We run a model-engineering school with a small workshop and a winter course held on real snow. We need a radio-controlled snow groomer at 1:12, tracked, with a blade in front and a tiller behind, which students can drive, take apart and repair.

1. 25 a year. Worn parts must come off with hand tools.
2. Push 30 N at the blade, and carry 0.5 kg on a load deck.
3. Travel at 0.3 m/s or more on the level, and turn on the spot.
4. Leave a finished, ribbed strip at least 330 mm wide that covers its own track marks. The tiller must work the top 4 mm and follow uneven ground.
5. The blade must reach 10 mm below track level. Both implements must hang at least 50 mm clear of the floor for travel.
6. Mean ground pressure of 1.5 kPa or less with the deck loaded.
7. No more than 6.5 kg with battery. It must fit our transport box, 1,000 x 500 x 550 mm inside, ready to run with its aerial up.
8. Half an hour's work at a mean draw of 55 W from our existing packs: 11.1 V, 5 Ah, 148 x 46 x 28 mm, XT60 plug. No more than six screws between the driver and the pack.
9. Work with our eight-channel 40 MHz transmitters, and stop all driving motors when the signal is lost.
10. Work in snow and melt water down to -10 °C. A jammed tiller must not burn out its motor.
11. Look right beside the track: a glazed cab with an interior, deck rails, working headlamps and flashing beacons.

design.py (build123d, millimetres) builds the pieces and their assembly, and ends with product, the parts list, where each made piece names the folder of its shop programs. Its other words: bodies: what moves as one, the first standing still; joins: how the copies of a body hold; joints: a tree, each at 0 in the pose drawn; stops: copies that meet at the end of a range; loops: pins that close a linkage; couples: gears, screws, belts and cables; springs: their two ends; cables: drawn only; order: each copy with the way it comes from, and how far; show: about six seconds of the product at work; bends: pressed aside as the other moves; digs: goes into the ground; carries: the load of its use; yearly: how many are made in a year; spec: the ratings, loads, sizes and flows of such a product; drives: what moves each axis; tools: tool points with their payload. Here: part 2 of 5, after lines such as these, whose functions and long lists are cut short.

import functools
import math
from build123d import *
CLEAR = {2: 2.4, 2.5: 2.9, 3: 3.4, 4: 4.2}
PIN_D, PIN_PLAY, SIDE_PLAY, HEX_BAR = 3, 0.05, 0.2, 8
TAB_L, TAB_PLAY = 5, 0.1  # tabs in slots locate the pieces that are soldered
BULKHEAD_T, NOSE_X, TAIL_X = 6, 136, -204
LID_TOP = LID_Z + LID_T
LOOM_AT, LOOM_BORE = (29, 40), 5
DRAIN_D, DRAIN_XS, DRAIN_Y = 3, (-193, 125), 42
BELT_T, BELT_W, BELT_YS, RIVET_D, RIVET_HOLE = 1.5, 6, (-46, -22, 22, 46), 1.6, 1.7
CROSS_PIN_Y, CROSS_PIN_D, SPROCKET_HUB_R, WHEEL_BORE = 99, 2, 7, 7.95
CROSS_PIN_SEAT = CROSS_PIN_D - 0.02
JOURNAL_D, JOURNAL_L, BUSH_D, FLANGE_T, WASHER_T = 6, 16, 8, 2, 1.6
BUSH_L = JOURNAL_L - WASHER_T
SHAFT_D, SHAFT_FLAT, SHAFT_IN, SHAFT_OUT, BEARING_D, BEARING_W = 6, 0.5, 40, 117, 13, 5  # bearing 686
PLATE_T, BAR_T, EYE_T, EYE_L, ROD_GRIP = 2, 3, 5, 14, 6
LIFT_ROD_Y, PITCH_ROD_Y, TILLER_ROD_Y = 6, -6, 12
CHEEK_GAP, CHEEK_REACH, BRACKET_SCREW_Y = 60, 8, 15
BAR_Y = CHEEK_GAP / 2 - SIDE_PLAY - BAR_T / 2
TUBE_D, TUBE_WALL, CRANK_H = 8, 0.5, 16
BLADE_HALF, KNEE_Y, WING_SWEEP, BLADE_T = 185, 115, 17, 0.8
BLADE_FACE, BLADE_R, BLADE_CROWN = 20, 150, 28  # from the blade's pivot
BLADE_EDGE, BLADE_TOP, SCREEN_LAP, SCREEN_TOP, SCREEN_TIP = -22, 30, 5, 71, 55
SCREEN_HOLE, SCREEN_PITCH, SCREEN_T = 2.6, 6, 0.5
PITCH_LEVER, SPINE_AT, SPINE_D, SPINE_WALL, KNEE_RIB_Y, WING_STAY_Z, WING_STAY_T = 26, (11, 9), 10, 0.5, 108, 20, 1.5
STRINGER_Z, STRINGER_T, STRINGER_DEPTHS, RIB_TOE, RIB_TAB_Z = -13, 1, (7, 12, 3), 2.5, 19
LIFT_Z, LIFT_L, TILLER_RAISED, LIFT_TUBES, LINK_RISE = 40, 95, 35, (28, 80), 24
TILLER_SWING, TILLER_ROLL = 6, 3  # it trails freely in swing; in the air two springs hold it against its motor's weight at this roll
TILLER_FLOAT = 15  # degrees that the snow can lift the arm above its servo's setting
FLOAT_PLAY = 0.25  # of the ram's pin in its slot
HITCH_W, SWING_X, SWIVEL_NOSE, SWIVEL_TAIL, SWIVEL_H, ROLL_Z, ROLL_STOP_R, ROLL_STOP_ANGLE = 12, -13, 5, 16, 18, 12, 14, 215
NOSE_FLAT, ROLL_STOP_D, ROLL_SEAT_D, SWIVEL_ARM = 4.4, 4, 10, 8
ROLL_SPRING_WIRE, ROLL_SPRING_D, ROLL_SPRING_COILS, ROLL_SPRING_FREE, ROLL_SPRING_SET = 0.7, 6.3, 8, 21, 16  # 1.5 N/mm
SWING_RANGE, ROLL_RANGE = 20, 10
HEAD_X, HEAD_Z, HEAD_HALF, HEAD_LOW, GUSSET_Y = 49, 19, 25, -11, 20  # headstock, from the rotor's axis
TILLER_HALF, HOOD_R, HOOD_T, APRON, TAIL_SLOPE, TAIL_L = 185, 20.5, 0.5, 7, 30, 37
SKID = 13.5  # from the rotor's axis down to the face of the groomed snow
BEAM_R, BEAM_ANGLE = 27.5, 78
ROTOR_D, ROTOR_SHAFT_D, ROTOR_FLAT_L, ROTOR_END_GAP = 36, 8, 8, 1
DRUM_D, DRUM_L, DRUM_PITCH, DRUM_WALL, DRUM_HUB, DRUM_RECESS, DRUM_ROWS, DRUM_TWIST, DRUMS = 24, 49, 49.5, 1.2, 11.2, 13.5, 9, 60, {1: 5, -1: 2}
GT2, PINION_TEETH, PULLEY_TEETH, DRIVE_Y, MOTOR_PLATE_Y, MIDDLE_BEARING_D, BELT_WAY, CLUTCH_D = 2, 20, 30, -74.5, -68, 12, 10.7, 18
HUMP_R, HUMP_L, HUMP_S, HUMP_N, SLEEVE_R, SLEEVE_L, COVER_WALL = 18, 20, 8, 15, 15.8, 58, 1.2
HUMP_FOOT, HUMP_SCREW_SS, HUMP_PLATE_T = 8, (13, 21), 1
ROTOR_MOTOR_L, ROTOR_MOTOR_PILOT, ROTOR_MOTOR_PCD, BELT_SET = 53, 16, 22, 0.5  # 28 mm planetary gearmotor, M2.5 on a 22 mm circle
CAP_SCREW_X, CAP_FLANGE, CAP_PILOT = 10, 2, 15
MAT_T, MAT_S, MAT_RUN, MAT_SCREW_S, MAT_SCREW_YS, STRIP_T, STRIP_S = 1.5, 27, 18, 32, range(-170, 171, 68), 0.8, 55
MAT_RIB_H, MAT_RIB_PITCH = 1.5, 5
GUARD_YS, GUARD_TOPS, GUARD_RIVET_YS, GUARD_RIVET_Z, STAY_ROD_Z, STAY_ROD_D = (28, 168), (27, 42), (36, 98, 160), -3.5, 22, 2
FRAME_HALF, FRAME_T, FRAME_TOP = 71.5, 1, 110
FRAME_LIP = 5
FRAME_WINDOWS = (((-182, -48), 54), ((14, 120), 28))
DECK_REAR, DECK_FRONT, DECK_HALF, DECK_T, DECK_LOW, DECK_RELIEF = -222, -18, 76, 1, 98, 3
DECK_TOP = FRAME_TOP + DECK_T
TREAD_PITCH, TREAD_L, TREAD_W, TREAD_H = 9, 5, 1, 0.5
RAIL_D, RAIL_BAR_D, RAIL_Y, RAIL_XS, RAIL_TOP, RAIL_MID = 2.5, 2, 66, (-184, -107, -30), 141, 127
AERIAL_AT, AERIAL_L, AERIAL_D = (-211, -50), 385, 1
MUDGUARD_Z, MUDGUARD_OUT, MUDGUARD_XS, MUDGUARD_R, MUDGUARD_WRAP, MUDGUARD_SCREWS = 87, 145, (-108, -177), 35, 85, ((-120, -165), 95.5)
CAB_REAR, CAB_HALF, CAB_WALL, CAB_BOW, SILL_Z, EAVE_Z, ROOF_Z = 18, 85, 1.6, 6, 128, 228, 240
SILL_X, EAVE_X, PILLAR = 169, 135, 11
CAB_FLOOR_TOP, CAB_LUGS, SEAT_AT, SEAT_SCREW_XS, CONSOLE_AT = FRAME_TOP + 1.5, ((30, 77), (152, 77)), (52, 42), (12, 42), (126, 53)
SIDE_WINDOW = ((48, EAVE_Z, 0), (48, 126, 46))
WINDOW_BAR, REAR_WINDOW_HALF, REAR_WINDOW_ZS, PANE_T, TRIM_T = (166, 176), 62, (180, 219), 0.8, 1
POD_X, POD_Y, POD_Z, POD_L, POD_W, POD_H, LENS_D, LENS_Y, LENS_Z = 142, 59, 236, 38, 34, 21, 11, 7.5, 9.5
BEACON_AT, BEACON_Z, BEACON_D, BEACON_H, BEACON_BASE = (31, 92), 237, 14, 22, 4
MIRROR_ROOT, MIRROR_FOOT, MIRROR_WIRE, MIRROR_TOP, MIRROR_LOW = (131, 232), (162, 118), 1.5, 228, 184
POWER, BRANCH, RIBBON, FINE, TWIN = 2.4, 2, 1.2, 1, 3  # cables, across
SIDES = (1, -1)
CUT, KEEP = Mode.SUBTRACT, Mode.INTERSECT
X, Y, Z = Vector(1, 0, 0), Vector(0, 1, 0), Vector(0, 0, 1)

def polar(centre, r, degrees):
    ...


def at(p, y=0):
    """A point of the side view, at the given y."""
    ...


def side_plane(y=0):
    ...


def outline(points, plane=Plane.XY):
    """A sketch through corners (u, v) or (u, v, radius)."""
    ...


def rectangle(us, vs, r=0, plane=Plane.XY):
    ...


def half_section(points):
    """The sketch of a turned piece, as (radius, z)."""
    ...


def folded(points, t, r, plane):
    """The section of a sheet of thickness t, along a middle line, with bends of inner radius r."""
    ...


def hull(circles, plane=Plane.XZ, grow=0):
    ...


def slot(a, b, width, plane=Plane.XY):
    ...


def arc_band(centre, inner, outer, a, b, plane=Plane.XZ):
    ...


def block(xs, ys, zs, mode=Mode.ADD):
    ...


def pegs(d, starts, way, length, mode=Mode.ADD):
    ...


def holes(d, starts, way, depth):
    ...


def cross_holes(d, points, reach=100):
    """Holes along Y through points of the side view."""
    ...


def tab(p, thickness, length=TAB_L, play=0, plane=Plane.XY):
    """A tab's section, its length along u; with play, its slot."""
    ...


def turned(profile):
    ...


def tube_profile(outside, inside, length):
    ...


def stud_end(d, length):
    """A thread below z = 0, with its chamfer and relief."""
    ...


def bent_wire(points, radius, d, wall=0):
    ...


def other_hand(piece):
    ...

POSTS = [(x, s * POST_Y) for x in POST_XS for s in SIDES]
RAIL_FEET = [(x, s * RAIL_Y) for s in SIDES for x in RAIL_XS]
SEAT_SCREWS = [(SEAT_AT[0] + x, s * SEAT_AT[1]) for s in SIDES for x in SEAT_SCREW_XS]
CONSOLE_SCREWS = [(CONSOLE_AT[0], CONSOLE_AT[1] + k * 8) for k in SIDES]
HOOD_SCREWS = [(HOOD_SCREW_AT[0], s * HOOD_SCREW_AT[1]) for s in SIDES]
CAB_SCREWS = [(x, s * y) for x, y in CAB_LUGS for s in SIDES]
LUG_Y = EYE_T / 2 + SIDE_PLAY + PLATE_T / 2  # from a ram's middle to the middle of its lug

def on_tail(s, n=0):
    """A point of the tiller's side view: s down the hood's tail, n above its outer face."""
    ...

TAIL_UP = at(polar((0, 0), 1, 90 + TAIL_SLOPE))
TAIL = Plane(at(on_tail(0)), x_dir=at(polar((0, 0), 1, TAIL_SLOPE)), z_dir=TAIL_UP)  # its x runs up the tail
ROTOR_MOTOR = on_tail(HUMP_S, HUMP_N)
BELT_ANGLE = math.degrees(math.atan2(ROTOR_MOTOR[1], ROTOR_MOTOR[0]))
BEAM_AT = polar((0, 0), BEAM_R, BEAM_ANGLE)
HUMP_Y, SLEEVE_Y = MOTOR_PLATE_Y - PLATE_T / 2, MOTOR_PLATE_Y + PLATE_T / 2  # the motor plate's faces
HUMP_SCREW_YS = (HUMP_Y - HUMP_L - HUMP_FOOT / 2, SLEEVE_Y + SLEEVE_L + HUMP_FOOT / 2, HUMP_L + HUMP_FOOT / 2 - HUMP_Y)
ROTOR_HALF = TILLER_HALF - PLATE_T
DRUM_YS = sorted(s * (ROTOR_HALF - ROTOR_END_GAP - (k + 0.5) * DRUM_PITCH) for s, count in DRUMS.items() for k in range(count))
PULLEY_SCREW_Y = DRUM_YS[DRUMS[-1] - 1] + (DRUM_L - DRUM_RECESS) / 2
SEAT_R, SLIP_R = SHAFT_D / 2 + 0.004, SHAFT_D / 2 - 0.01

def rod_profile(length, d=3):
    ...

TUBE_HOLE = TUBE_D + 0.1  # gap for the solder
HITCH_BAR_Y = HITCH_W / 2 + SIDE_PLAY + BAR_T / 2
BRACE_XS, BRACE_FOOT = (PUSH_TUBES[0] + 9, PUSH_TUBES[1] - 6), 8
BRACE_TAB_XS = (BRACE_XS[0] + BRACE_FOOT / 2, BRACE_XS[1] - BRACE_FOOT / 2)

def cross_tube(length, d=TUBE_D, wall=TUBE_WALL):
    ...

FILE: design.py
def make_crank_lug():
    with BuildPart() as part:
        extrude(hull([(0, 0, 7), (0, CRANK_H, 4)]), PLATE_T / 2, both=True)
        cross_holes(TUBE_HOLE, [(0, 0)])
        cross_holes(PIN_D, [(0, CRANK_H)])
    return part.part


def make_frame_brace():
    (rear, front), y = BRACE_XS, BAR_Y - BAR_T / 2
    middle = (rear + front) / 2
    half = [(rear, y), (rear + BRACE_FOOT, y), (middle, 6, 3), (front - BRACE_FOOT, y), (front, y), (front, y - 3), (middle + 5, 0, 3)]
    with BuildPart() as part:
        extrude(outline(half + [(rear + front - p[0], -p[1], *p[2:]) for p in half]), PLATE_T / 2, both=True)
        for s in SIDES:
            extrude([tab((x, 0), PLATE_T, plane=side_plane(s * y)) for x in BRACE_TAB_XS], BAR_T, dir=Y * s)
    return part.part


BLADE_CENTRE = (BLADE_FACE + BLADE_R, BLADE_CROWN)
BLADE_ARC = tuple(180 - math.degrees(math.asin((z - BLADE_CROWN) / BLADE_R)) for z in (BLADE_TOP, BLADE_EDGE))
BLADE_BACK = BLADE_FACE - BLADE_T
WING_WAY = Vector(polar((0, 0), 1, 90 - WING_SWEEP))
WING_L = (BLADE_HALF - KNEE_Y) / WING_WAY.Y
KNEE = Plane((BLADE_BACK, KNEE_Y, 0), z_dir=WING_WAY + Y)  # the mitre between mouldboard and wing
WING = Plane((BLADE_BACK, KNEE_Y, 0), x_dir=WING_WAY.cross(Z), z_dir=-WING_WAY)  # square to the wing
WING_FACE, CORNER_R = Plane(WING.origin, x_dir=WING_WAY, z_dir=WING_WAY.cross(Z)), 4
PIVOT_RIB_YS, KNEE_RIB_YS = ((CHEEK_GAP + PLATE_T) / 2, -(CHEEK_GAP + PLATE_T) / 2, PITCH_ROD_Y - LUG_Y), (KNEE_RIB_Y, -KNEE_RIB_Y)
STAY_TABS = (10, 38)  # x in the knee rib, and the distance along the wing


def knee_at(z):
    """Where the backs of mouldboard and left wing meet, at the height z."""
    forward = BLADE_R + BLADE_T - math.sqrt((BLADE_R + BLADE_T) ** 2 - (BLADE_CROWN - z) ** 2)
    return Vector(BLADE_BACK + forward, KNEE_Y - forward * math.tan(math.radians(WING_SWEEP / 2)))


def blade_section(plane, shift=0):
    return arc_band((BLADE_CENTRE[0] + shift, BLADE_CENTRE[1]), BLADE_R, BLADE_R + BLADE_T, *BLADE_ARC, plane)


def make_mouldboard():
    with BuildPart() as part:
        extrude(blade_section(Plane.XZ), KNEE_Y + 5, both=True)
        split(bisect_by=KNEE, keep=Keep.BOTTOM)
        split(bisect_by=Plane((BLADE_BACK, -KNEE_Y, 0), z_dir=(KNEE.z_dir.X, -KNEE.z_dir.Y, 0)), keep=Keep.BOTTOM)
        extrude([tab((y, RIB_TAB_Z), TAB_L, PLATE_T, TAB_PLAY, Plane.YZ) for y in PIVOT_RIB_YS + KNEE_RIB_YS], 2 * BLADE_FACE, dir=X, mode=CUT)
    return part.part


@functools.cache
def make_left_wing():
    with BuildPart() as part:
        extrude(blade_section(WING.offset(5), -BLADE_BACK), WING_L + 6, dir=WING_WAY)
        split(bisect_by=KNEE, keep=Keep.TOP)
        extrude(outline([(-30, BLADE_EDGE - 1), (WING_L, BLADE_EDGE - 1, CORNER_R), (WING_L, SCREEN_TOP), (-30, SCREEN_TOP)], WING_FACE), 30, both=True, mode=KEEP)
        extrude(tab((STAY_TABS[1], WING_STAY_Z), WING_STAY_T, play=3 * TAB_PLAY, plane=WING_FACE), 5, both=True, mode=CUT)
    return part.part


def make_right_wing():
    return other_hand(make_left_wing())


def make_snow_screen():
    x, low = BLADE_BACK - SCREEN_T / 2, BLADE_TOP - SCREEN_LAP
    knee = Vector(x, KNEE_Y + SCREEN_T / 2 * math.tan(math.radians(WING_SWEEP / 2)))
    tip = knee + WING_WAY * WING_L
    slope = (SCREEN_TOP - SCREEN_TIP) / (WING_L - 2)
    rows = [(k, BLADE_TOP + 3 + k * SCREEN_PITCH / 2) for k in range(12)]
    with BuildPart() as part:
        extrude(folded([(tip.X, -tip.Y), (x, -knee.Y), (x, knee.Y), (tip.X, tip.Y)], SCREEN_T, SCREEN_T, Plane.XY.offset(low)), SCREEN_TOP - low, dir=Z)
        middle = [(0, (n + k % 2 / 2) * SCREEN_PITCH, z) for k, z in rows for n in range(-19, 19) if abs(n + k % 2 / 2) * SCREEN_PITCH < KNEE_Y - 4]
        holes(SCREEN_HOLE, middle, X, 2 * BLADE_FACE)
        for s in SIDES:
            way = Vector(WING_WAY.X, s * WING_WAY.Y)
            face = Plane((x, s * knee.Y, 0), x_dir=way, z_dir=way.cross(Z))
            extrude(outline([(2, SCREEN_TOP), (WING_L + 2, SCREEN_TIP - 2 * slope), (WING_L + 2, SCREEN_TOP)], face), BLADE_T, both=True, mode=CUT)
            spots = [(u, z) for k, z in rows for n in range(11) if (u := 6 + (n + k % 2 / 2) * SCREEN_PITCH) < WING_L - 3 and z < SCREEN_TOP - slope * u - 3]
            holes(SCREEN_HOLE, [face.from_local_coords((u, z, -BLADE_T)) for u, z in spots], face.z_dir, 2 * BLADE_T)
    return part.part


def blade_rib(back, pins=(), stay=False):
    """Stands on the stringer, with its toe in a notch of it and a tab through the mouldboard."""
    toe = knee_at(STRINGER_Z).X - RIB_TOE
    foot = [(toe - 4, STRINGER_Z), (toe, STRINGER_Z), (toe, STRINGER_Z - 5), (BLADE_FACE + 10, STRINGER_Z - 5)]
    with BuildPart() as part:
        extrude(outline([(BLADE_FACE + 10, SCREEN_TOP - 4), (BLADE_BACK - 4, SCREEN_TOP - 4), *back, *foot], Plane.XZ), PLATE_T / 2, both=True)
        cross_holes(2 * (BLADE_R + BLADE_T), [BLADE_CENTRE])
        extrude(tab((0, RIB_TAB_Z), TAB_L, PLATE_T, plane=Plane.YZ.offset(BLADE_BACK - 1)), 5, dir=X)
        cross_holes(2 * BLADE_R, [BLADE_CENTRE])
        block((BLADE_BACK - SCREEN_T, BLADE_FACE + 10), (-5, 5), (BLADE_TOP - SCREEN_LAP, SCREEN_TOP), CUT)
        cross_holes(SPINE_D + 0.1, [SPINE_AT])
        if pins:
            cross_holes(PIN_D, pins)
        if stay:
            extrude(tab((STAY_TABS[0], WING_STAY_Z), WING_STAY_T, play=TAB_PLAY, plane=Plane.XZ), PLATE_T, both=True, mode=CUT)
    return part.part


def make_pivot_rib():
    return blade_rib([(BLADE_BACK - 6, 40), (-5, 33, 6), (-5, -5, 5)], [(0, 0), (0, PITCH_LEVER)])


def make_knee_rib():
    return blade_rib([(BLADE_BACK - 6, 40), (3, 24, 6), (3, 2, 6)], stay=True)


def make_wing_stay():
    """A flat gusset from the knee rib to the back of the wing, with a tab in each."""
    knee, root = knee_at(WING_STAY_Z + WING_STAY_T / 2), KNEE_RIB_Y + PLATE_T / 2
    tip = knee + WING_WAY * 48
    with BuildPart() as part:
        extrude(outline([(knee.X, root), (knee.X, knee.Y), (tip.X, tip.Y), (tip.X - 4, tip.Y + 1), (4, root + 14, 5), (4, root)]), WING_STAY_T / 2, both=True)
        extrude(tab((STAY_TABS[0], 0), WING_STAY_T, plane=side_plane(root)), PLATE_T, dir=-Y)
        extrude(tab((STAY_TABS[1], 0), WING_STAY_T, plane=WING_FACE), BLADE_T + knee.X - BLADE_BACK)
    return part.part


def make_stringer():
    """Runs behind the cutting edge from tip to tip, and takes the wings' load across both seams."""
    (middle, deep, end), knee = STRINGER_DEPTHS, knee_at(STRINGER_Z)
    tip = knee + WING_WAY * (WING_L - 3)
    heel = tip - WING_FACE.z_dir * end
    half = [(knee.X, knee.Y), (tip.X, tip.Y), (heel.X, heel.Y), (knee.X - deep, KNEE_Y + 5, 20), (knee.X - deep, KNEE_RIB_Y - 8, 20), (knee.X - middle, KNEE_RIB_Y - 35, 20)]
    with BuildPart() as part:
        extrude(outline(half + [(x, -y, *r) for x, y, *r in half[::-1]]), STRINGER_T, dir=-Z)
        extrude([tab((knee.X, y), PLATE_T, 2 * RIB_TOE, TAB_PLAY) for y in PIVOT_RIB_YS + KNEE_RIB_YS], STRINGER_T, dir=-Z, mode=CUT)
    return part.part


# ---------------------------------------------------------------- tiller linkage

def make_lift_bar():
    """One side of the rear arm, cranked inward to the hitch."""
    line = [(-4, BAR_Y), (LIFT_TUBES[0] + 13, BAR_Y), (LIFT_TUBES[1] - 13, HITCH_BAR_Y), (LIFT_L + 4.5, HITCH_BAR_Y)]
    with BuildPart() as part:
        extrude(folded(line, BAR_T, BAR_T, Plane.XY), 6, both=True)
        extrude(outline([(-4, -4, 3.99), (6, -4), (20, -6), (LIFT_L - 10, -6), (LIFT_L + 4.5, -4.5, 4), (LIFT_L + 4.5, 4.5, 4), (LIFT_L - 10, 6), (20, 6), (6, 4), (-4, 4, 3.99)], Plane.XZ), CHEEK_GAP, both=True, mode=KEEP)
        cross_holes(PIN_D, [(0, 0), (LIFT_L, 0)])
        cross_holes(TUBE_HOLE, [(x, 0) for x in LIFT_TUBES])
    return part.part


def make_float_lug():
    """The tiller hangs from the ram's pin at the upper end of the slot; on the snow it rises and falls along it."""
    pivot, r = (LIFT_TUBES[0], 0), math.hypot(LIFT_TUBES[0], CRANK_H)
    angle = math.degrees(math.atan2(CRANK_H, -LIFT_TUBES[0]) + FLOAT_PLAY / 2 / r)
    ends, width = [polar(pivot, r, a) for a in (angle, angle + TILLER_FLOAT)], PIN_D + FLOAT_PLAY
    with BuildPart() as part:
        extrude(hull([(0, 0, 7), *((*p, 4.5) for p in ends)]), PLATE_T / 2, both=True)
        extrude(arc_band(pivot, r - width / 2, r + width / 2, angle, angle + TILLER_FLOAT), PLATE_T, both=True, mode=CUT)
        cross_holes(width, ends)
        cross_holes(TUBE_HOLE, [(0, 0)])
    return part.part


SWING_STOP = SWING_X + SWIVEL_NOSE * math.cos(math.radians(SWING_RANGE)) + NOSE_FLAT * math.sin(math.radians(SWING_RANGE))
JAW_T, JAW_END, SWING_PIN_D, LINK_SLOT_R = 6, SWING_X - 6, 4, 2.1
SWING_SEAT, SWING_BORE, ROLL_TAP, ROLL_STOP_SEAT = SWING_PIN_D - 0.02, SWING_PIN_D + 0.05, 11, (ROLL_STOP_D - 0.02, 7)
NOSE_FACET = SWIVEL_NOSE - (HITCH_W / 2 - NOSE_FLAT) * math.tan(math.radians(SWING_RANGE))
SWIVEL_SIDE = [(SWIVEL_NOSE, NOSE_FLAT), (NOSE_FACET, HITCH_W / 2), (SWIVEL_ARM - SWIVEL_TAIL, HITCH_W / 2, 4.2), (SWIVEL_ARM - SWIVEL_TAIL, GUSSET_Y + 4, 1), (-SWIVEL_TAIL, GUSSET_Y + 4, 1)]
SWIVEL_PLAN = SWIVEL_SIDE + [(x, -y, *r) for x, y, *r in SWIVEL_SIDE[::-1]]
ROLL_STOP_AT, ROLL_SPRING_X = polar((0, ROLL_Z), ROLL_STOP_R, ROLL_STOP_ANGLE), SWIVEL_ARM / 2 - SWIVEL_TAIL
LINK_SLOT = (-5.5, LINK_RISE - 12, EYE_T + 2 * SIDE_PLAY)  # back, floor, width; its round corners lie behind the rod's eye
JAW_ZS, HITCH_NOSE, HITCH_TOP = (-SIDE_PLAY / 2, SWIVEL_H + SIDE_PLAY / 2), 5.5, LINK_RISE + 4.5
HITCH_OUTLINE = [(HITCH_NOSE, -JAW_T, 4), (HITCH_NOSE, HITCH_TOP, 4), (JAW_END, HITCH_TOP, 3), (JAW_END, -JAW_T, 2)]


def make_hitch_block():
    """About the lower pin. The swivel's facets meet the back of its jaws at full swing."""
    with BuildPart() as part:
        extrude(outline(HITCH_OUTLINE, Plane.XZ), HITCH_W / 2, both=True)
        block((JAW_END, SWING_STOP), (-HITCH_W, HITCH_W), JAW_ZS, CUT)
        extrude(rectangle((LINK_SLOT[0], 12), (-LINK_SLOT[2] / 2, LINK_SLOT[2] / 2), LINK_SLOT_R, Plane.XY.offset(LINK_SLOT[1])), 30, dir=Z, mode=CUT)
        cross_holes(PIN_D, [(0, 0), (0, LINK_RISE)])
        holes(SWING_SEAT, [(SWING_X, 0, -2 * JAW_T)], Z, 50)
    return part.part


def make_swivel():
    """About the swing pin. Its two arms carry the roll springs on pegs, and the right one the roll stop."""
    with BuildPart() as part:
        extrude(outline(SWIVEL_PLAN), SWIVEL_H, dir=Z)
        for s in SIDES:
            block((-SWIVEL_TAIL, 0), (s * HITCH_W / 2, s * 2 * GUSSET_Y), (SWIVEL_ARM, SWIVEL_H), CUT)
        holes(SWING_BORE, [(0, 0, 0)], Z, SWIVEL_H)
        holes(4, [(-SWIVEL_TAIL, 0, ROLL_Z)], X, ROLL_TAP)
        holes(ROLL_STOP_SEAT[0], [(-SWIVEL_TAIL, *ROLL_STOP_AT)], X, SWIVEL_ARM + 4)
        holes(ROLL_STOP_SEAT[0], [(ROLL_SPRING_X, s * GUSSET_Y, 0) for s in SIDES], Z, SWIVEL_ARM)
    return part.part


def roll_spring_length(s):
    return round(ROLL_SPRING_SET + s * GUSSET_Y * math.sin(math.radians(TILLER_ROLL)), 1)


def make_left_roll_spring():
    return turned(tube_profile(ROLL_SPRING_D, ROLL_SPRING_D - 2 * ROLL_SPRING_WIRE, roll_spring_length(1)))


def make_right_roll_spring():
    return turned(tube_profile(ROLL_SPRING_D, ROLL_SPRING_D - 2 * ROLL_SPRING_WIRE, roll_spring_length(-1)))


# ---------------------------------------------------------------- tiller, about the rotor's axis

HOOD_OUT = HOOD_R + HOOD_T
ROLL_STOP_HOLE = ROLL_STOP_D + 4 * ROLL_STOP_R * math.sin(math.radians(ROLL_RANGE / 2))
ROLL_BUSH = [(JOURNAL_D / 2, 0), (ROLL_SEAT_D / 2 - 0.04, 0), (ROLL_SEAT_D / 2 - 0.04, BAR_T), (8, BAR_T), (8, BAR_T + 2), (4.5, BAR_T + 2), (4.5, BUSH_L), (JOURNAL_D / 2, BUSH_L)]
SPRING_SEAT = (HEAD_X + FLANGE_T + SWIVEL_ARM / 2, HEAD_Z - ROLL_Z + SWIVEL_ARM + ROLL_SPRING_SET)  # under each gusset's nose
HEAD_TOP, NOSE_ROOT, GUSSET_TAB_Z, PLATE_TAB_S = SPRING_SEAT[1] + 5, SPRING_SEAT[1] - 4, 6, 17
GUSSET_TAB = Plane(at(polar((0, 0), HOOD_R, 45)), x_dir=at(polar((0, 0), 1, -45)), z_dir=at(polar((0, 0), 1, 45)))
HUMP = [(*ROTOR_MOTOR, HUMP_R), (*on_tail(HUMP_S + HUMP_R - 6, -7), 6), (*polar((0, 0), HOOD_R - 4, 90), 6)]
MIDDLE_BEARING_SEAT = MIDDLE_BEARING_D - 0.01  # N7
SLEEVE_WAY = at(ROTOR_MOTOR, SLEEVE_Y + ROTOR_MOTOR_L + 1.5)  # where the cable enters
GUARD_SCREWS = [polar(polar((0, 0), 16.5, BELT_ANGLE), 2.6, BELT_ANGLE + 90 * k) for k in SIDES]


def hood_line(n=0):
    """The hood's outer face, moved out by n: apron, the corner that the roll rounds, and tail."""
    r = HOOD_OUT + n
    return [(r, -APRON), (r, r * math.tan(math.radians(45 + TAIL_SLOPE / 2))), on_tail(TAIL_L, n)]


def under_hood(n=0):
    """The side view of all that lies under that face."""
    (front, _), corner, (rear, z) = hood_line(n)
    return outline([(front, -ROTOR_D), (*corner, front), (rear, z), (rear, -ROTOR_D)], Plane.XZ)


def belt_case(grow=0, y=0):
    """The outline of the motor plate's tongue and of the belt guard."""
    return slot((0, 0), ROTOR_MOTOR, 2 * (SKID + grow), side_plane(y))


def make_tiller_hood():
    screws = [(-s, y) for s in HUMP_SCREW_SS for y in HUMP_SCREW_YS] + [(-MAT_SCREW_S, y) for y in MAT_SCREW_YS]
    way = [(0, 0), polar((0, 0), 30, 88), on_tail(19, 8), on_tail(19, -4)]
    with BuildPart() as part:
        extrude(folded(hood_line(-HOOD_T / 2), HOOD_T, HOOD_R, Plane.XZ), TILLER_HALF, both=True)
        extrude(outline(way, side_plane(SLEEVE_Y)), PLATE_T + BELT_WAY, dir=-Y, mode=CUT)  # for the motor plate's tongue and the belt
        extrude([tab((0, s * GUSSET_Y), PLATE_T, play=TAB_PLAY, plane=GUSSET_TAB) for s in SIDES], 2, both=True, mode=CUT)
        notches = [tab((-PLATE_TAB_S, s * TILLER_HALF), 2 * PLATE_T, play=TAB_PLAY, plane=TAIL) for s in SIDES]
        extrude([*notches, tab((-PLATE_TAB_S, -HUMP_Y - HUMP_PLATE_T / 2), HUMP_PLATE_T, play=TAB_PLAY, plane=TAIL)], 2, both=True, mode=CUT)
        holes(CLEAR[2], [TAIL.from_local_coords((*p, 1)) for p in screws], -TAIL_UP, 3)
        holes(RIVET_D, [(HOOD_R - 1, s * y, GUARD_RIVET_Z) for s in SIDES for y in GUARD_RIVET_YS], X, 3)
    return part.part


def make_end_plate():
    """Nests in the end of the hood, with a tab in its notch. Its sole runs level with the groomed snow."""
    apron, corner, end = hood_line(-HOOD_T)
    with BuildPart() as part:
        extrude(outline([apron, (*corner, HOOD_R), end, on_tail(TAIL_L, -4), (-8, -SKID, 30), (13, -SKID, 10)], Plane.XZ), PLATE_T / 2, both=True)
        extrude(tab((-PLATE_TAB_S, 0), PLATE_T, plane=TAIL), 2 * HOOD_T, dir=-TAIL_UP)
        cross_holes(CAP_PILOT, [(0, 0)])
        cross_holes(2, [(k * CAP_SCREW_X, 0) for k in SIDES])
    return part.part


def make_headstock():
    with BuildPart() as part:
        extrude(outline([(-HEAD_HALF, HEAD_LOW, 13), (HEAD_HALF, HEAD_LOW, 13), (HEAD_HALF, HEAD_TOP, 3), (-HEAD_HALF, HEAD_TOP, 3)], Plane.YZ), BAR_T, dir=-X)
        holes(ROLL_SEAT_D, [(0, 0, HEAD_Z)], -X, BAR_T)
        holes(round(ROLL_STOP_HOLE, 1), [(0, ROLL_STOP_AT[0], ROLL_STOP_AT[1] + HEAD_Z - ROLL_Z)], -X, BAR_T)
        extrude(rectangle((-14, 14), (HEAD_LOW + 5, 3), 4, Plane.YZ), BAR_T, dir=-X, mode=CUT)
        for s in SIDES:
            extrude([tab((s * GUSSET_Y, z), length, PLATE_T, 2 * TAB_PLAY, Plane.YZ) for z, length in ((GUSSET_TAB_Z, TAB_L), (HEAD_TOP, 2 * (HEAD_TOP - NOSE_ROOT)))], BAR_T, dir=-X, mode=CUT)
    return part.part


def make_roll_bush():
    return turned(ROLL_BUSH)


def make_gusset():
    """Is tabbed into headstock and hood. Its nose reaches through the headstock, with a tooth that seats a roll spring."""
    back, (x, z) = HEAD_X - BAR_T, SPRING_SEAT
    nose = [(back, NOSE_ROOT), (HEAD_X, NOSE_ROOT), (HEAD_X + 1, z), (x - 1.7, z), (x - 1.3, NOSE_ROOT), (x + 1.3, NOSE_ROOT), (x + 1.7, z), (x + 4, z), (x + 4, HEAD_TOP, 3)]
    rear = BEAM_AT[0] - 7.5
    with BuildPart() as part:
        extrude(outline([(HOOD_OUT, -3), (back, 1), *nose, (back, HEAD_TOP), (rear, BEAM_AT[1] + 7.5, 7), (rear, 0), (HOOD_OUT, 0)], Plane.XZ), PLATE_T / 2, both=True)
        cross_holes(2 * HOOD_OUT, [(0, 0)])
        extrude(tab((0, 0), PLATE_T, plane=GUSSET_TAB), 2)
        extrude(tab((0, GUSSET_TAB_Z), TAB_L, PLATE_T, plane=Plane.YZ.offset(back)), BAR_T, dir=X)
        extrude(slot((33, 12), (33, 23), 16, Plane.XZ), PLATE_T, both=True, mode=CUT)
        cross_holes(SPINE_D + 0.1, [BEAM_AT])
        cross_holes(STAY_ROD_D + 0.1, [(HOOD_OUT - 1, STAY_ROD_Z)])
    return part.part


def make_cross_beam():
    """Ties the plates of both humps to the gussets."""
    return cross_tube(-2 * HUMP_Y, SPINE_D, SPINE_WALL)


def make_guard_stay():
    return turned(rod_profile(2 * GUARD_YS[1] + 8, STAY_ROD_D))


def make_snow_guard():
    """A clear flap on the apron."""
    with BuildPart() as part:
        extrude(outline([(GUARD_YS[0], -APRON - 1, 3), (GUARD_YS[1], -APRON - 1, 3), (GUARD_YS[1], GUARD_TOPS[1], 3), (GUARD_YS[0], GUARD_TOPS[0], 3)], Plane.YZ), PANE_T / 2, both=True)
        holes(RIVET_D, [(-1, y, GUARD_RIVET_Z) for y in GUARD_RIVET_YS], X, 2)
    return part.part


def hump_wall(t):
    """The inner wall of a hump, which stands on the hood and reaches forward round the cross beam."""
    with BuildPart() as part:
        extrude(hull(HUMP), t / 2, both=True)
        extrude(slot(polar((0, 0), HOOD_R - 4, BEAM_ANGLE), BEAM_AT, 15, Plane.XZ), t / 2, both=True)
        extrude(under_hood(), t, both=True, mode=CUT)
        cross_holes(SPINE_D + 0.1, [BEAM_AT])
    return part.part


def make_hump_plate():
    with BuildPart() as part:
        add(hump_wall(HUMP_PLATE_T))
        extrude(tab((-PLATE_TAB_S, 0), HUMP_PLATE_T, plane=TAIL), HOOD_T, dir=-TAIL_UP)
    return part.part

def make_motor_plate():
    """Carries the motor and, in its tongue, the rotor's middle bearing, so the belt's pull stays within it. The slots set the belt's tension."""
    seats = [(ROTOR_MOTOR, ROTOR_MOTOR_PILOT + 0.2), *((polar(ROTOR_MOTOR, ROTOR_MOTOR_PCD / 2, BELT_ANGLE + 90 * k), 2.7) for k in SIDES)]
    with BuildPart() as part:
        add(hump_wall(PLATE_T))
        extrude(belt_case(), PLATE_T / 2, both=True)
        extrude([slot(*(polar(p, k * BELT_SET, BELT_ANGLE) for k in SIDES), d, Plane.XZ) for p, d in seats], PLATE_T, both=True, mode=CUT)
        cross_holes(MIDDLE_BEARING_SEAT, [(0, 0)])
        cross_holes(2, GUARD_SCREWS)
    return part.part


def hood_cover(circles, y, length, rounding):
    """A shell that stands on the hood: open against the plate at y, closed and screwed down at its other end."""
    way, end = Y * math.copysign(1, length), y + length
    screw_y, (near, far) = end + way.Y * HUMP_FOOT / 2, HUMP_SCREW_SS
    with BuildPart() as part:
        extrude(hull(circles, side_plane(y)), abs(length), dir=way)
        fillet([e for e in part.edges() if abs(e.center().Y - end) < 1e-6], rounding)
        room = extrude(hull(circles, side_plane(y), -COVER_WALL), abs(length) - COVER_WALL, dir=way, mode=Mode.PRIVATE)
        extrude(tab((-(near + far) / 2, screw_y - way.Y * rounding / 2), HUMP_FOOT + rounding, far - near + 6, plane=TAIL), 2)
        add(room.fillet(rounding - COVER_WALL, [e for e in room.edges() if abs(e.center().Y - end + way.Y * COVER_WALL) < 1e-6]), mode=CUT)
        extrude(under_hood(), TILLER_HALF, both=True, mode=CUT)
        holes(CLEAR[2], [at(on_tail(s), screw_y) for s in HUMP_SCREW_SS], TAIL_UP, 2)
    return part.part


@functools.cache
def make_motor_cover():
    """The right hump, over the motor's pulley."""
    with BuildPart() as part:
        add(hood_cover(HUMP, HUMP_Y, -HUMP_L, 4))
        pegs(8, [at(ROTOR_MOTOR, HUMP_Y - HUMP_L)], -Y, 1)
    return part.part


def make_dummy_cover():
    """The left hump."""
    return other_hand(make_motor_cover())


def make_motor_sleeve():
    """Covers the gearmotor, which is too long for the right hump"""
    feet = [(*polar(ROTOR_MOTOR, HUMP_N + 12, TAIL_SLOPE - 90), SLEEVE_R)]
    with BuildPart() as part:
        add(hood_cover([(*ROTOR_MOTOR, SLEEVE_R), *feet], SLEEVE_Y, SLEEVE_L, 2))
        holes(TWIN + 0.2, [SLEEVE_WAY], Z, 2 * SLEEVE_R)  # the cable is a close fit, and sealed with silicone
    return part.part


def make_belt_guard():
    """Closes the belt between motor plate and hood, 4.5 mm inside the teeth"""
    with BuildPart() as part:
        extrude(belt_case(y=HUMP_Y), BELT_WAY + COVER_WALL, dir=-Y)
        extrude(belt_case(-COVER_WALL, HUMP_Y), BELT_WAY, dir=-Y, mode=CUT)
        extrude(slot(*GUARD_SCREWS, 4.6, side_plane(HUMP_Y)), BELT_WAY, dir=-Y)
        extrude(under_hood(-HOOD_T), TILLER_HALF, both=True, mode=KEEP)
        cross_holes(2.2, GUARD_SCREWS)
        cross_holes(CLUTCH_D + 2, [(0, 0)])
        holes(DRAIN_D, [(0, DRIVE_Y, 0)], at(polar((0, 0), 1, 255)), ROTOR_D / 2)
    return part.part


ROTOR_SHAFT_L, ROTOR_SHAFT_R = 2 * (ROTOR_HALF + BEARING_W), ROTOR_SHAFT_D / 2 - 0.01  # ground, a sliding fit in the middle bearing and the drums
ROTOR_SHAFT = [(0, 0), (2.6, 0), (SEAT_R, 0.4), (SEAT_R, BEARING_W), (ROTOR_SHAFT_R - 0.3, BEARING_W), (ROTOR_SHAFT_R, BEARING_W + 0.5)]
ROTOR_SHAFT += [(r, ROTOR_SHAFT_L - z) for r, z in ROTOR_SHAFT[::-1]]
CAP_PILOT_R, CAP_FACE = CAP_PILOT / 2 - 0.02, PLATE_T + CAP_FLANGE
CAP_SEAT_R, CAP_SEAT_L = BEARING_D / 2 + 0.005, BEARING_W + 0.2  # an H7 seat, in which the bearing slides and has end play
BEARING_CAP = [(BEARING_D / 2 + 0.2, 0), (CAP_PILOT_R - 0.3, 0), (CAP_PILOT_R, 0.3), (CAP_PILOT_R, PLATE_T), (12.5, PLATE_T), (12.5, CAP_FACE), (7.8, CAP_FACE), (7.8, 7), (6.8, 8), (0, 8),
               (0, 6), (5.5, 6), (5.5, CAP_SEAT_L), (CAP_SEAT_R, CAP_SEAT_L), (CAP_SEAT_R, 0.2)]
DRUM_TOOTH = [(DRUM_D / 2 - 0.8, -2.8), (ROTOR_D / 2, -0.4), (ROTOR_D / 2, 0.4), (DRUM_D / 2 - 0.8, 2.8)]


def make_rotor_shaft():
    flat = ROTOR_SHAFT_L / 2 + PULLEY_SCREW_Y
    with BuildPart() as part:
        revolve(half_section(ROTOR_SHAFT), Axis.Z)
        block((ROTOR_SHAFT_D / 2 - SHAFT_FLAT, ROTOR_SHAFT_D), (-ROTOR_SHAFT_D, ROTOR_SHAFT_D), (flat - ROTOR_FLAT_L / 2, flat + ROTOR_FLAT_L / 2), CUT)
        holes(CROSS_PIN_SEAT, [(-ROTOR_SHAFT_D, 0, ROTOR_SHAFT_L / 2 + y) for y in DRUM_YS], X, 2 * ROTOR_SHAFT_D)
    return part.part


def make_rotor_drum():
    """One of seven, each pinned to the shaft. Its teeth stand edge to edge on two helices, so they sweep its whole length."""
    start, width, inside = (0, -DRUM_L / 2, 0), DRUM_L / DRUM_ROWS, DRUM_D - 2 * DRUM_WALL
    with BuildPart() as part:
        pegs(DRUM_D, [start], Y, DRUM_L)
        for row in range(DRUM_ROWS):
            turn, plane = DRUM_TWIST * (row - DRUM_ROWS // 2), side_plane(row * width - DRUM_L / 2)
            extrude([outline(DRUM_TOOTH, plane).rotate(Axis.Y, turn + half) for half in (0, 180)], width, dir=Y)
        holes(inside, [start], Y, DRUM_L)
        pegs(DRUM_HUB, [start], Y, DRUM_L - DRUM_RECESS)
        for turn in (45, 135):
            extrude(tab((0, 0), DRUM_WALL, inside + DRUM_WALL, plane=side_plane(-DRUM_L / 2)).rotate(Axis.Y, turn), DRUM_L - DRUM_RECESS, dir=Y)
        cross_holes(ROTOR_SHAFT_D, [(0, 0)])
        holes(CROSS_PIN_D + 0.3, [(0, 0, -DRUM_D)], Z, 2 * DRUM_D)  # the pin is tight in the shaft
        holes(CLEAR[3], [(0, (DRUM_L - DRUM_RECESS) / 2, 0)], -Z, DRUM_D)  # for the clutch's set screw
    return part.part


def make_bearing_cap():
    """Its pilot centres it in the end plate."""
    with BuildPart() as part:
        revolve(half_section(BEARING_CAP), Axis.Z)
        holes(CLEAR[2], [(k * CAP_SCREW_X, 0, PLATE_T) for k in SIDES], Z, CAP_FLANGE)
    return part.part


MAT_HALF, MAT_KNEE = TILLER_HALF - 2.5, (on_tail(0)[1] + SKID) / math.sin(math.radians(TAIL_SLOPE))


def on_mat(u, n):
    """A point in the tail's coordinates: u back along the mat's level run, n above its face."""
    return polar(polar((-MAT_KNEE, 0), u, 180 - TAIL_SLOPE), n, 90 - TAIL_SLOPE)


MAT_BACK = [(-MAT_S, MAT_T), (MAT_T * math.tan(math.radians(TAIL_SLOPE / 2)) - MAT_KNEE, MAT_T), on_mat(MAT_RUN, MAT_T)]


def make_finisher_mat():
    """x runs up the tail. The floating tiller rests on its level run, whose ribs press the corduroy into the snow."""
    heel = on_mat(MAT_RUN - (MAT_T + MAT_RIB_H) * math.tan(math.radians(TAIL_SLOPE)), -MAT_RIB_H)
    across = Plane(at(on_mat(0, 0)), x_dir=Y, z_dir=at(polar((0, 0), 1, -TAIL_SLOPE)))
    middles, half = [(k + 0.5) * MAT_RIB_PITCH - MAT_HALF for k in range(round(2 * MAT_HALF / MAT_RIB_PITCH))], MAT_RIB_PITCH / 2 - 0.3
    with BuildPart() as part:
        extrude(outline([*MAT_BACK, heel, on_mat(0, -MAT_RIB_H), (8 - MAT_KNEE, 0), (-MAT_S, 0)], Plane.XZ), MAT_HALF, both=True)
        extrude([outline([(y - half, -MAT_RIB_H), (y + half, -MAT_RIB_H), (y, 0)], across) for y in middles], MAT_RUN + 2, both=True, mode=CUT)
        holes(CLEAR[2], [(-MAT_SCREW_S, y, 0) for y in MAT_SCREW_YS], Z, MAT_T)
    return part.part


def make_clamp_strip():
    """Clamps the mat to the tail and backs it down to its knee."""
    with BuildPart() as part:
        extrude(rectangle((-STRIP_S, -MAT_S), (-MAT_HALF, MAT_HALF), 1), STRIP_T, dir=Z)
        holes(CLEAR[2], [(-MAT_SCREW_S, y, 0) for y in MAT_SCREW_YS], Z, STRIP_T)
    return part.part


# ---------------------------------------------------------------- body frame and deck

def make_body_frame():
    y, z, lip, low = FRAME_HALF - FRAME_T / 2, FRAME_TOP - FRAME_T / 2, FRAME_HALF - FRAME_LIP, LID_TOP + FRAME_T / 2
    with BuildPart() as part:
        extrude(folded([(-lip, low), (-y, low), (-y, z), (y, z), (y, low), (lip, low)], FRAME_T, FRAME_T, Plane.YZ.offset(TAIL_X)), NOSE_X - TAIL_X, dir=X)
        for d, points in ((CLEAR[3], POSTS[:4] + SEAT_SCREWS + CONSOLE_SCREWS + HOOD_SCREWS), (RAIL_D + 0.1, RAIL_FEET), (8, [LOOM_AT])):
            holes(d, [(*p, FRAME_TOP) for p in points], -Z, 2 * FRAME_T)
        extrude([rectangle(xs, (-half, half), 8, Plane.XY.offset(FRAME_TOP)) for xs, half in FRAME_WINDOWS], FRAME_T, dir=-Z, mode=CUT)
        cross_holes(CLEAR[2], [(x, MUDGUARD_SCREWS[1]) for x in MUDGUARD_SCREWS[0]])
    return part.part


def tread_places():
    """Each tread's x, y and angle: a herringbone that leaves room round the fixings."""
    clear = [*POSTS[:4], *RAIL_FEET, AERIAL_AT]
    grid = [((DECK_REAR + DECK_FRONT) / 2 + i * TREAD_PITCH, j * TREAD_PITCH, 45 if (i + j) % 2 else -45) for i in range(-10, 11) for j in range(-7, 8)]
    return [p for p in grid if all(math.dist(p[:2], c) > (9 if c == AERIAL_AT else 7.5) for c in clear)]


def tread(z):
    with BuildPart() as part:
        with BuildSketch(Plane.XY.offset(z)):
            Rectangle(TREAD_L + 2 * TREAD_H, TREAD_W + 2 * TREAD_H)
        extrude(amount=TREAD_H, taper=45)
    return part.part


def make_deck(treads=True):
    y, z, x = DECK_HALF - DECK_T / 2, DECK_TOP - DECK_T / 2, DECK_REAR + DECK_T / 2
    places = [Location((px, py, 0), (0, 0, angle)) for px, py, angle in tread_places()]
    with BuildPart() as part:
        extrude(folded([(-y, DECK_LOW), (-y, z), (y, z), (y, DECK_LOW)], DECK_T, DECK_T, Plane.YZ.offset(DECK_REAR + DECK_RELIEF)), DECK_FRONT - DECK_REAR - DECK_RELIEF, dir=X)
        extrude(folded([(x, DECK_LOW), (x, z), (x + 5, z)], DECK_T, DECK_T, Plane.XZ), DECK_HALF - DECK_RELIEF, both=True)
        for d, points in ((CLEAR[3], POSTS[:4]), (RAIL_D + 0.1, RAIL_FEET), (CLEAR[4], [AERIAL_AT])):
            holes(d, [(*p, DECK_TOP) for p in points], -Z, DECK_T)
        if treads:
            with Locations(*places):
                add(tread(DECK_TOP), clean=False)
                add(tread(FRAME_TOP), clean=False, mode=CUT)
    return part.part


RAIL_FOOT = FRAME_TOP - FRAME_T - 2
RAIL_PATH = [(RAIL_XS[0], 0, RAIL_FOOT), (RAIL_XS[0], 0, RAIL_TOP), (RAIL_XS[2], 0, RAIL_TOP), (RAIL_XS[2], 0, RAIL_FOOT)]
RAIL_BEND = 8
RAIL_POST_L, RAIL_BAR_L = RAIL_TOP - RAIL_D / 2 - RAIL_FOOT, RAIL_XS[1] - RAIL_XS[0] - RAIL_D


def make_deck_rail():
    return bent_wire(RAIL_PATH, RAIL_BEND, RAIL_D)


def make_rail_post():
    return turned(rod_profile(RAIL_POST_L, RAIL_D))


def make_rail_bar():
    return turned(rod_profile(RAIL_BAR_L, RAIL_BAR_D))


AERIAL_BORE, AERIAL_FOOT = AERIAL_D + 0.1, DECK_TOP - 8
AERIAL_SOCKET = [(AERIAL_BORE / 2, -6), *stud_end(4, 6)[1:], (3.5, 0), (3.5, 3), (1.5, 16), (AERIAL_BORE / 2, 16)]
AERIAL_TIP = [(AERIAL_BORE / 2, -4), (1.75, -4), (1.75, 0.9), (0.9, 1.8), (0, 1.8), (0, 0), (AERIAL_BORE / 2, 0)]  # guards the eyes


def make_aerial_tip():
    return turned(AERIAL_TIP)


def make_aerial_socket():
    return turned(AERIAL_SOCKET)


def make_aerial():
    return turned(rod_profile(AERIAL_L, AERIAL_D))


@functools.cache
def make_left_mudguard():
    front, rear = MUDGUARD_XS
    z, centre = MUDGUARD_Z + DECK_T / 2, (rear, MUDGUARD_Z - MUDGUARD_R)
    corner = (rear - (MUDGUARD_R + DECK_T / 2) * math.tan(math.radians(MUDGUARD_WRAP / 2)), z)
    end = polar(polar(centre, MUDGUARD_R + DECK_T / 2, 90 + MUDGUARD_WRAP), 3, 180 + MUDGUARD_WRAP)
    inner = FRAME_HALF + 2 * DECK_T
    with BuildPart() as part:
        extrude(folded([(front, z), corner, end], DECK_T, MUDGUARD_R, side_plane(inner)), MUDGUARD_OUT - inner, dir=Y)
        extrude(outline([(front, MUDGUARD_OUT - 18), (front, MUDGUARD_OUT), (front - 12, MUDGUARD_OUT)], Plane.XY.offset(z)), 2, both=True, mode=CUT)
        extrude(folded([(inner + 1, z), (FRAME_HALF + DECK_T / 2, z), (FRAME_HALF + DECK_T / 2, DECK_LOW + 2)], DECK_T, DECK_T, Plane.YZ.offset(front)), front - rear - 5, dir=-X)
        cross_holes(CLEAR[2], [(x, MUDGUARD_SCREWS[1]) for x in MUDGUARD_SCREWS[0]], 200)
    return part.part


def make_right_mudguard():
    return other_hand(make_left_mudguard())


# ---------------------------------------------------------------- cab

SCREEN_LEAN = (SILL_X - EAVE_X) / (EAVE_Z - SILL_Z)
# Rows of the shell: z, x of the front corners, half width, x of the back, corner radius.
NOSE_ROWS = [(84, 173, CAB_HALF, CAB_REAR, 10), (98, 178, CAB_HALF, CAB_REAR, 10), (113, 177, CAB_HALF, CAB_REAR, 9), (SILL_Z, SILL_X + 1, CAB_HALF, CAB_REAR, 7)]
GLASS_ROWS = [NOSE_ROWS[-1], (EAVE_Z, EAVE_X + 1, CAB_HALF, CAB_REAR, 7)]
ROOF_ROWS = [(EAVE_Z, 138, CAB_HALF + 1, CAB_REAR - 1, 9), (232, 138.5, CAB_HALF + 1, CAB_REAR - 1, 9), (236, 137, CAB_HALF - 0.5, CAB_REAR + 0.5, 9), (239, 133.5, CAB_HALF - 4, CAB_REAR + 4, 9), (ROOF_Z, 129, CAB_HALF - 8, CAB_REAR + 8, 9)]
SKIRT = [(CAB_REAR - 5, 99), (55, 99, 150), (168, 86, 60), (195, 87), (195, 70), (CAB_REAR - 5, 70)]
POD_WAY_X, POD_WAY_D, BEACON_WAY_Z, SPOT_LEAD = POD_X - 24, 4, BEACON_Z - 5.2, (MIRROR_FOOT[0], MIRROR_FOOT[1] - 3.4)  # lamp leads


def cab_plan(z, front, half, rear, r, inset=0):
    """The cab seen from above at one height: a bowed front and four round corners."""
    bow_r = (half**2 + CAB_BOW**2) / (2 * CAB_BOW)
    centre, half, rear, r, bow_r = (front + CAB_BOW - bow_r, 0), half - inset, rear + inset, r - inset, bow_r - inset
    a = math.degrees(math.asin((half - r) / (bow_r - r)))
    arcs = [(centre, bow_r, -a, a), (polar(centre, bow_r - r, a), r, a, 90), ((rear + r, half - r), r, 90, 180), ((rear + r, r - half), r, 180, 270), (polar(centre, bow_r - r, -a), r, 270, 360 - a)]
    edges = []
    for (c, radius, start, end), following in zip(arcs, arcs[1:] + arcs[:1]):
        edges.append(Edge.make_three_point_arc(*(polar(c, radius, k) for k in (start, (start + end) / 2, end))))
        if math.dist(polar(c, radius, end), polar(*following[:3])) > 1e-6:
            edges.append(Edge.make_line(polar(c, radius, end), polar(*following[:3])))
    return Plane.XY.offset(z) * Face(Wire(edges))


def pillar_x(z, back=0):
    return SILL_X - SCREEN_LEAN * (z - SILL_Z) - back


def side_window(inset, y):
    """The side opening, up to the back of the pillar."""
    (rear, top, _), (_, low, r) = SIDE_WINDOW
    corners = [(rear + inset, top - inset), (rear + inset, low + inset, r - inset), (pillar_x(low + inset, PILLAR + inset), low + inset), (pillar_x(top - inset, PILLAR + inset), top - inset)]
    return outline(corners, side_plane(y))


def rear_window(inset, x):
    return rectangle((inset - REAR_WINDOW_HALF, REAR_WINDOW_HALF - inset), (REAR_WINDOW_ZS[0] + inset, REAR_WINDOW_ZS[1] - inset), 7 - inset, Plane.YZ.offset(x))


def make_cab_shell():
    beacons = [(BEACON_AT[0], s * BEACON_AT[1]) for s in SIDES]
    with BuildPart() as part:
        loft([cab_plan(*row) for row in NOSE_ROWS])
        loft([cab_plan(*row) for row in GLASS_ROWS])
        loft([cab_plan(*row) for row in ROOF_ROWS])
        with Locations(*((*p, BEACON_Z) for p in beacons)):
            add(turned([(0, -12), (BEACON_D / 2 + 0.8, -12, 6), (BEACON_D / 2 + 0.8, 0), (0, 0)]))
        loft([cab_plan(*row, CAB_WALL) for row in NOSE_ROWS], mode=CUT)
        loft([cab_plan(*row, CAB_WALL) for row in GLASS_ROWS], mode=CUT)
        extrude(rectangle((CAB_REAR + 5, EAVE_X - 6), (6 - CAB_HALF, CAB_HALF - 6), 6, Plane.XY.offset(EAVE_Z)), 6, mode=CUT)
        extrude(rectangle((CAB_REAR + 18, POD_X - POD_L - 3), (11 - CAB_HALF, CAB_HALF - 11), 6, Plane.XY.offset(EAVE_Z)), ROOF_Z - CAB_WALL - EAVE_Z, mode=CUT)
        extrude(outline(SKIRT, Plane.XZ), 100, both=True, mode=CUT)
        block((0, 40), (-FRAME_HALF - 0.5, FRAME_HALF + 0.5), (80, FRAME_TOP + 0.3), CUT)
        extrude(rectangle((-17, 17), (70, 104), 6, Plane.YZ.offset(160)), 40, dir=X, mode=CUT)  # for the top link
        extrude(outline([(pillar_x(SILL_Z, PILLAR + 1), SILL_Z), (200, SILL_Z), (200, EAVE_Z), (pillar_x(EAVE_Z, PILLAR + 1), EAVE_Z)], Plane.XZ), 100, both=True, mode=CUT)
        extrude(side_window(0, 0), 100, both=True, mode=CUT)
        extrude(rear_window(0, CAB_REAR), 5, both=True, mode=CUT)
        for x, y in CAB_SCREWS:
            block((x - 4, x + 4), (y - math.copysign(4, y), math.copysign(CAB_HALF - 1, y)), (CAB_FLOOR_TOP, CAB_FLOOR_TOP + 11))
        holes(2.2, [(*p, CAB_FLOOR_TOP) for p in CAB_SCREWS], Z, 9.5)
        for s in SIDES:
            block((POD_X - POD_L - 0.3, 150), (s * (POD_Y - POD_W / 2 - 0.3), s * (POD_Y + POD_W / 2 + 0.3)), (POD_Z, 250), CUT)
            holes(POD_WAY_D, [(POD_WAY_X, s * POD_Y, EAVE_Z)], Z, 20)
            holes(MIRROR_WIRE + 0.1, [at(p, s * (CAB_HALF + 5)) for p in (MIRROR_ROOT, MIRROR_FOOT)], Y * -s, 12)
            holes(2, [at(SPOT_LEAD, s * (CAB_HALF + 5))], Y * -s, 12)
            holes(3, [(BEACON_AT[0], s * BEACON_AT[1], BEACON_WAY_Z)], Y * -s, 14)
        holes(BEACON_D + 0.4, [(*p, BEACON_Z) for p in beacons], Z, 10)
        holes(7.1, [(*p, BEACON_Z) for p in beacons], -Z, 7.5)
    return part.part


# The windscreen is a strip of a cylinder whose axis leans with the pillars. In SCREEN's coordinates x points out, y across, z up the glass.
SCREEN_UP = Vector(-SCREEN_LEAN, 0, 1).normalized()
SCREEN = Plane((SILL_X, 0, SILL_Z), x_dir=Y.cross(SCREEN_UP), z_dir=SCREEN_UP)
SCREEN_R = 600
SCREEN_AXIS = (CAB_BOW - 1.5 - SCREEN_R, 0)
SCREEN_L = (EAVE_Z - SILL_Z) / SCREEN_UP.Z
REBATE_FOOT, REBATE_HEAD, PANE_LAP, PANE_PLAY = 2, SCREEN_L - 3.3, 1.7, 0.3  # up the glass; the sill is 1.6 thick under the rebate's corners


def screen_strip(inner, outer, half, z):
    a = math.degrees(math.asin(half / SCREEN_R))
    return arc_band(SCREEN_AXIS, SCREEN_R + inner, SCREEN_R + outer, -a, a, SCREEN.offset(z))


def make_windscreen_frame():
    """Both pillars, joined by a sill and a header; the pane lies in its rebate."""
    back = -PILLAR * SCREEN_UP.Z
    with BuildPart() as part:
        extrude(screen_strip(-2.5, 1.5, CAB_HALF - 4, -10), SCREEN_L + 20, dir=SCREEN_UP)
        for s in SIDES:
            corners = [(back, s * CAB_HALF), (0.4, s * CAB_HALF, 4), (1.2, s * (CAB_HALF - 7)), (-3.2, s * (CAB_HALF - 7)), (back, s * (CAB_HALF - 3))]
            extrude(outline(corners, SCREEN.offset(-10)), SCREEN_L + 20, dir=SCREEN_UP)
        extrude(screen_strip(-6, 6, CAB_HALF - 7.5, REBATE_FOOT + PANE_LAP), REBATE_HEAD - REBATE_FOOT - 2 * PANE_LAP, dir=SCREEN_UP, mode=CUT)
        extrude(screen_strip(0, 6, CAB_HALF - 5.3, REBATE_FOOT), REBATE_HEAD - REBATE_FOOT, dir=SCREEN_UP, mode=CUT)
        block((100, 200), (-100, 100), (SILL_Z, EAVE_Z), KEEP)
    return part.part


def make_windscreen():
    with BuildPart() as part:
        extrude(screen_strip(0, PANE_T, CAB_HALF - 5.3 - PANE_PLAY, REBATE_FOOT + PANE_PLAY), REBATE_HEAD - REBATE_FOOT - 2 * PANE_PLAY, dir=SCREEN_UP)
    return part.part


def make_side_frame():
    """Lies on the outside of the opening, with the sliding window's bar."""
    (rear, top, _), (_, low, r) = SIDE_WINDOW
    with BuildPart() as part:
        extrude(outline([(rear - 2, top), (rear - 2, low - 2, r + 2), (pillar_x(low - 2, PILLAR - 4), low - 2), (pillar_x(top, PILLAR - 4), top)], Plane.XZ), TRIM_T / 2, both=True)
        extrude(side_window(2, 0), TRIM_T, both=True, mode=CUT)
        extrude(outline([(rear, WINDOW_BAR[0]), (pillar_x(WINDOW_BAR[0], PILLAR), WINDOW_BAR[0]), (pillar_x(WINDOW_BAR[1], PILLAR), WINDOW_BAR[1]), (rear - 1, WINDOW_BAR[1])], Plane.XZ), TRIM_T / 2, both=True)
    return part.part


def make_side_pane():
    with BuildPart() as part:
        extrude(side_window(0.4, 0), PANE_T / 2, both=True)
    return part.part


def make_rear_frame():
    with BuildPart() as part:
        extrude(rear_window(-2, 0), TRIM_T, dir=-X)
        extrude(rear_window(2, 0), TRIM_T, dir=-X, mode=CUT)
    return part.part


def make_rear_pane():
    with BuildPart() as part:
        extrude(rear_window(0.4, 0), PANE_T, dir=X)
    return part.part


def make_cab_floor():
    """With the dashboard along its front and the bench between the seats."""
    with BuildPart() as part:
        extrude(cab_plan(FRAME_TOP, 172, CAB_HALF, CAB_REAR, 10, CAB_WALL + 0.6), CAB_FLOOR_TOP - FRAME_TOP)
        extrude(outline([(140, CAB_FLOOR_TOP), (141.5, CAB_FLOOR_TOP), (141.5, 134.5), (160, 134.5), (160, 136), (140, 136, 1.5)], Plane.XZ), 70, both=True)
        extrude(outline([(32, CAB_FLOOR_TOP), (112, CAB_FLOOR_TOP), (112, 140, 5), (60, 148, 10), (32, 166, 4)], Plane.XZ), 13, both=True)
        extrude(outline([(33.5, FRAME_TOP), (110.5, FRAME_TOP), (110.5, 138.5, 4), (59.5, 146.5, 11), (33.5, 163, 2.5)], Plane.XZ), 11.5, both=True, mode=CUT)
        holes(CLEAR[3], [(*p, FRAME_TOP) for p in SEAT_SCREWS + CONSOLE_SCREWS + CAB_SCREWS], Z, 2)
        holes(12, [(*LOOM_AT, FRAME_TOP)], Z, 2)
    return part.part


def make_seat():
    """A bucket seat, about the back of its base."""
    with BuildPart() as part:
        extrude(outline([(0, 0), (52, 0), (56, 34, 6), (30, 36, 16), (16, 76, 6), (-4, 74, 6)], Plane.XZ), 24, both=True)
        extrude(outline([(-24, -1), (24, -1), (24, 52, 20), (18, 75, 12), (-18, 75, 12), (-24, 52, 20)], Plane.YZ), 70, both=True, mode=KEEP)
        extrude(outline([(60, 29), (16, 25, 8), (6, 80), (60, 80)], Plane.XZ), 17, both=True, mode=CUT)
        extrude(outline([(2, 0), (50, 0), (53, 26.5), (14.5, 23), (9.5, 50), (-0.7, 50)], Plane.XZ), 22.5, both=True, mode=CUT)
        for s in SIDES:
            extrude(outline([(2, 20), (52, 20), (53.5, 32.5, 4), (29, 34.5, 17), (23.5, 50), (-0.7, 50)], side_plane(s * 22.5)), 4, dir=Y * -s, mode=CUT)
        extrude(outline([(-0.7, 50), (9.5, 50), (6, 70), (-1.8, 70)], Plane.XZ), 14, both=True, mode=CUT)
        pegs(7, [(x, 0, 0) for x in SEAT_SCREW_XS], Z, 26.5)
        holes(2.2, [(x, 0, 0) for x in SEAT_SCREW_XS], Z, 9)
    return part.part


def make_console():
    """The driver's instrument pod, with the half steering wheel behind it."""
    with BuildPart() as part:
        extrude(outline([(-6, 0), (8, 0), (8, 27), (34, 27), (34, 34, 3), (24, 51, 6), (12, 50, 5), (-6, 26, 6)], Plane.XZ), 12, both=True)
        fillet([e for e in part.edges() if abs(abs(e.center().Y) - 12) < 1e-6 and e.center().Z > 36], 2)
        block((-4, 6), (-4, 4), (0, 30), CUT)
        pegs(4, [(8, 0, 38)], -X, 18)
        extrude(arc_band((0, 38), 10, 13, 160, 380, Plane.YZ.offset(-11)), 3, dir=X)
        block((-11, -8), (-11, 11), (36, 40))
        holes(2.2, [(0, y - CONSOLE_AT[1], 0) for _, y in CONSOLE_SCREWS], Z, 9)
    return part.part


def make_lamp_pod():
    """About the foot of its face."""
    with BuildPart() as part:
        extrude(outline([(-POD_L, 0), (0, 0), (1.5, POD_H - 6), (0, POD_H, 3), (8 - POD_L, POD_H - 1, 7)], Plane.XZ), POD_W / 2, both=True)
        extrude(outline([(-POD_W / 2, 0), (POD_W / 2, 0), (POD_W / 2, POD_H, 6), (-POD_W / 2, POD_H, 6)], Plane.YZ), 2 * POD_L, both=True, mode=KEEP)
        block((8 - POD_L, -7), (3 - POD_W / 2, POD_W / 2 - 3), (0, POD_H - 5), CUT)
        holes(LENS_D + 0.1, [(3, s * LENS_Y, LENS_Z) for s in SIDES], -X, 8)
        holes(7, [(0, s * LENS_Y, LENS_Z) for s in SIDES], -X, 10)
    return part.part


REFLECTOR = [(2.55, 0), (LENS_D / 2, 0), (LENS_D / 2, 6), (LENS_D / 2 - 0.6, 6), (2.55, 2.5)]
BEACON_FOOT = [(2, -3), (3.5, -3), (3.5, 0), (BEACON_D / 2 - 0.5, 0), (BEACON_D / 2 - 0.5, BEACON_BASE), (5, BEACON_BASE), (5, BEACON_BASE + 2), (2, BEACON_BASE + 2)]
BEACON_CAP = [(5.05, 0), (BEACON_D / 2, 0), (BEACON_D / 2, BEACON_H - 1), (BEACON_D / 2 - 1, BEACON_H), (0, BEACON_H), (0, BEACON_H - 2), (5.05, BEACON_H - 2)]


def make_reflector():
    return turned(REFLECTOR)


def make_beacon_foot():
    return turned(BEACON_FOOT)


def make_beacon_cap():
    return turned(BEACON_CAP)


def on_mirror_arm(u, z):
    """A point in the plane of the left mirror's loop, which stands out at 40 degrees."""
    return (*polar((MIRROR_ROOT[0], CAB_HALF + 6), u, 40), z)
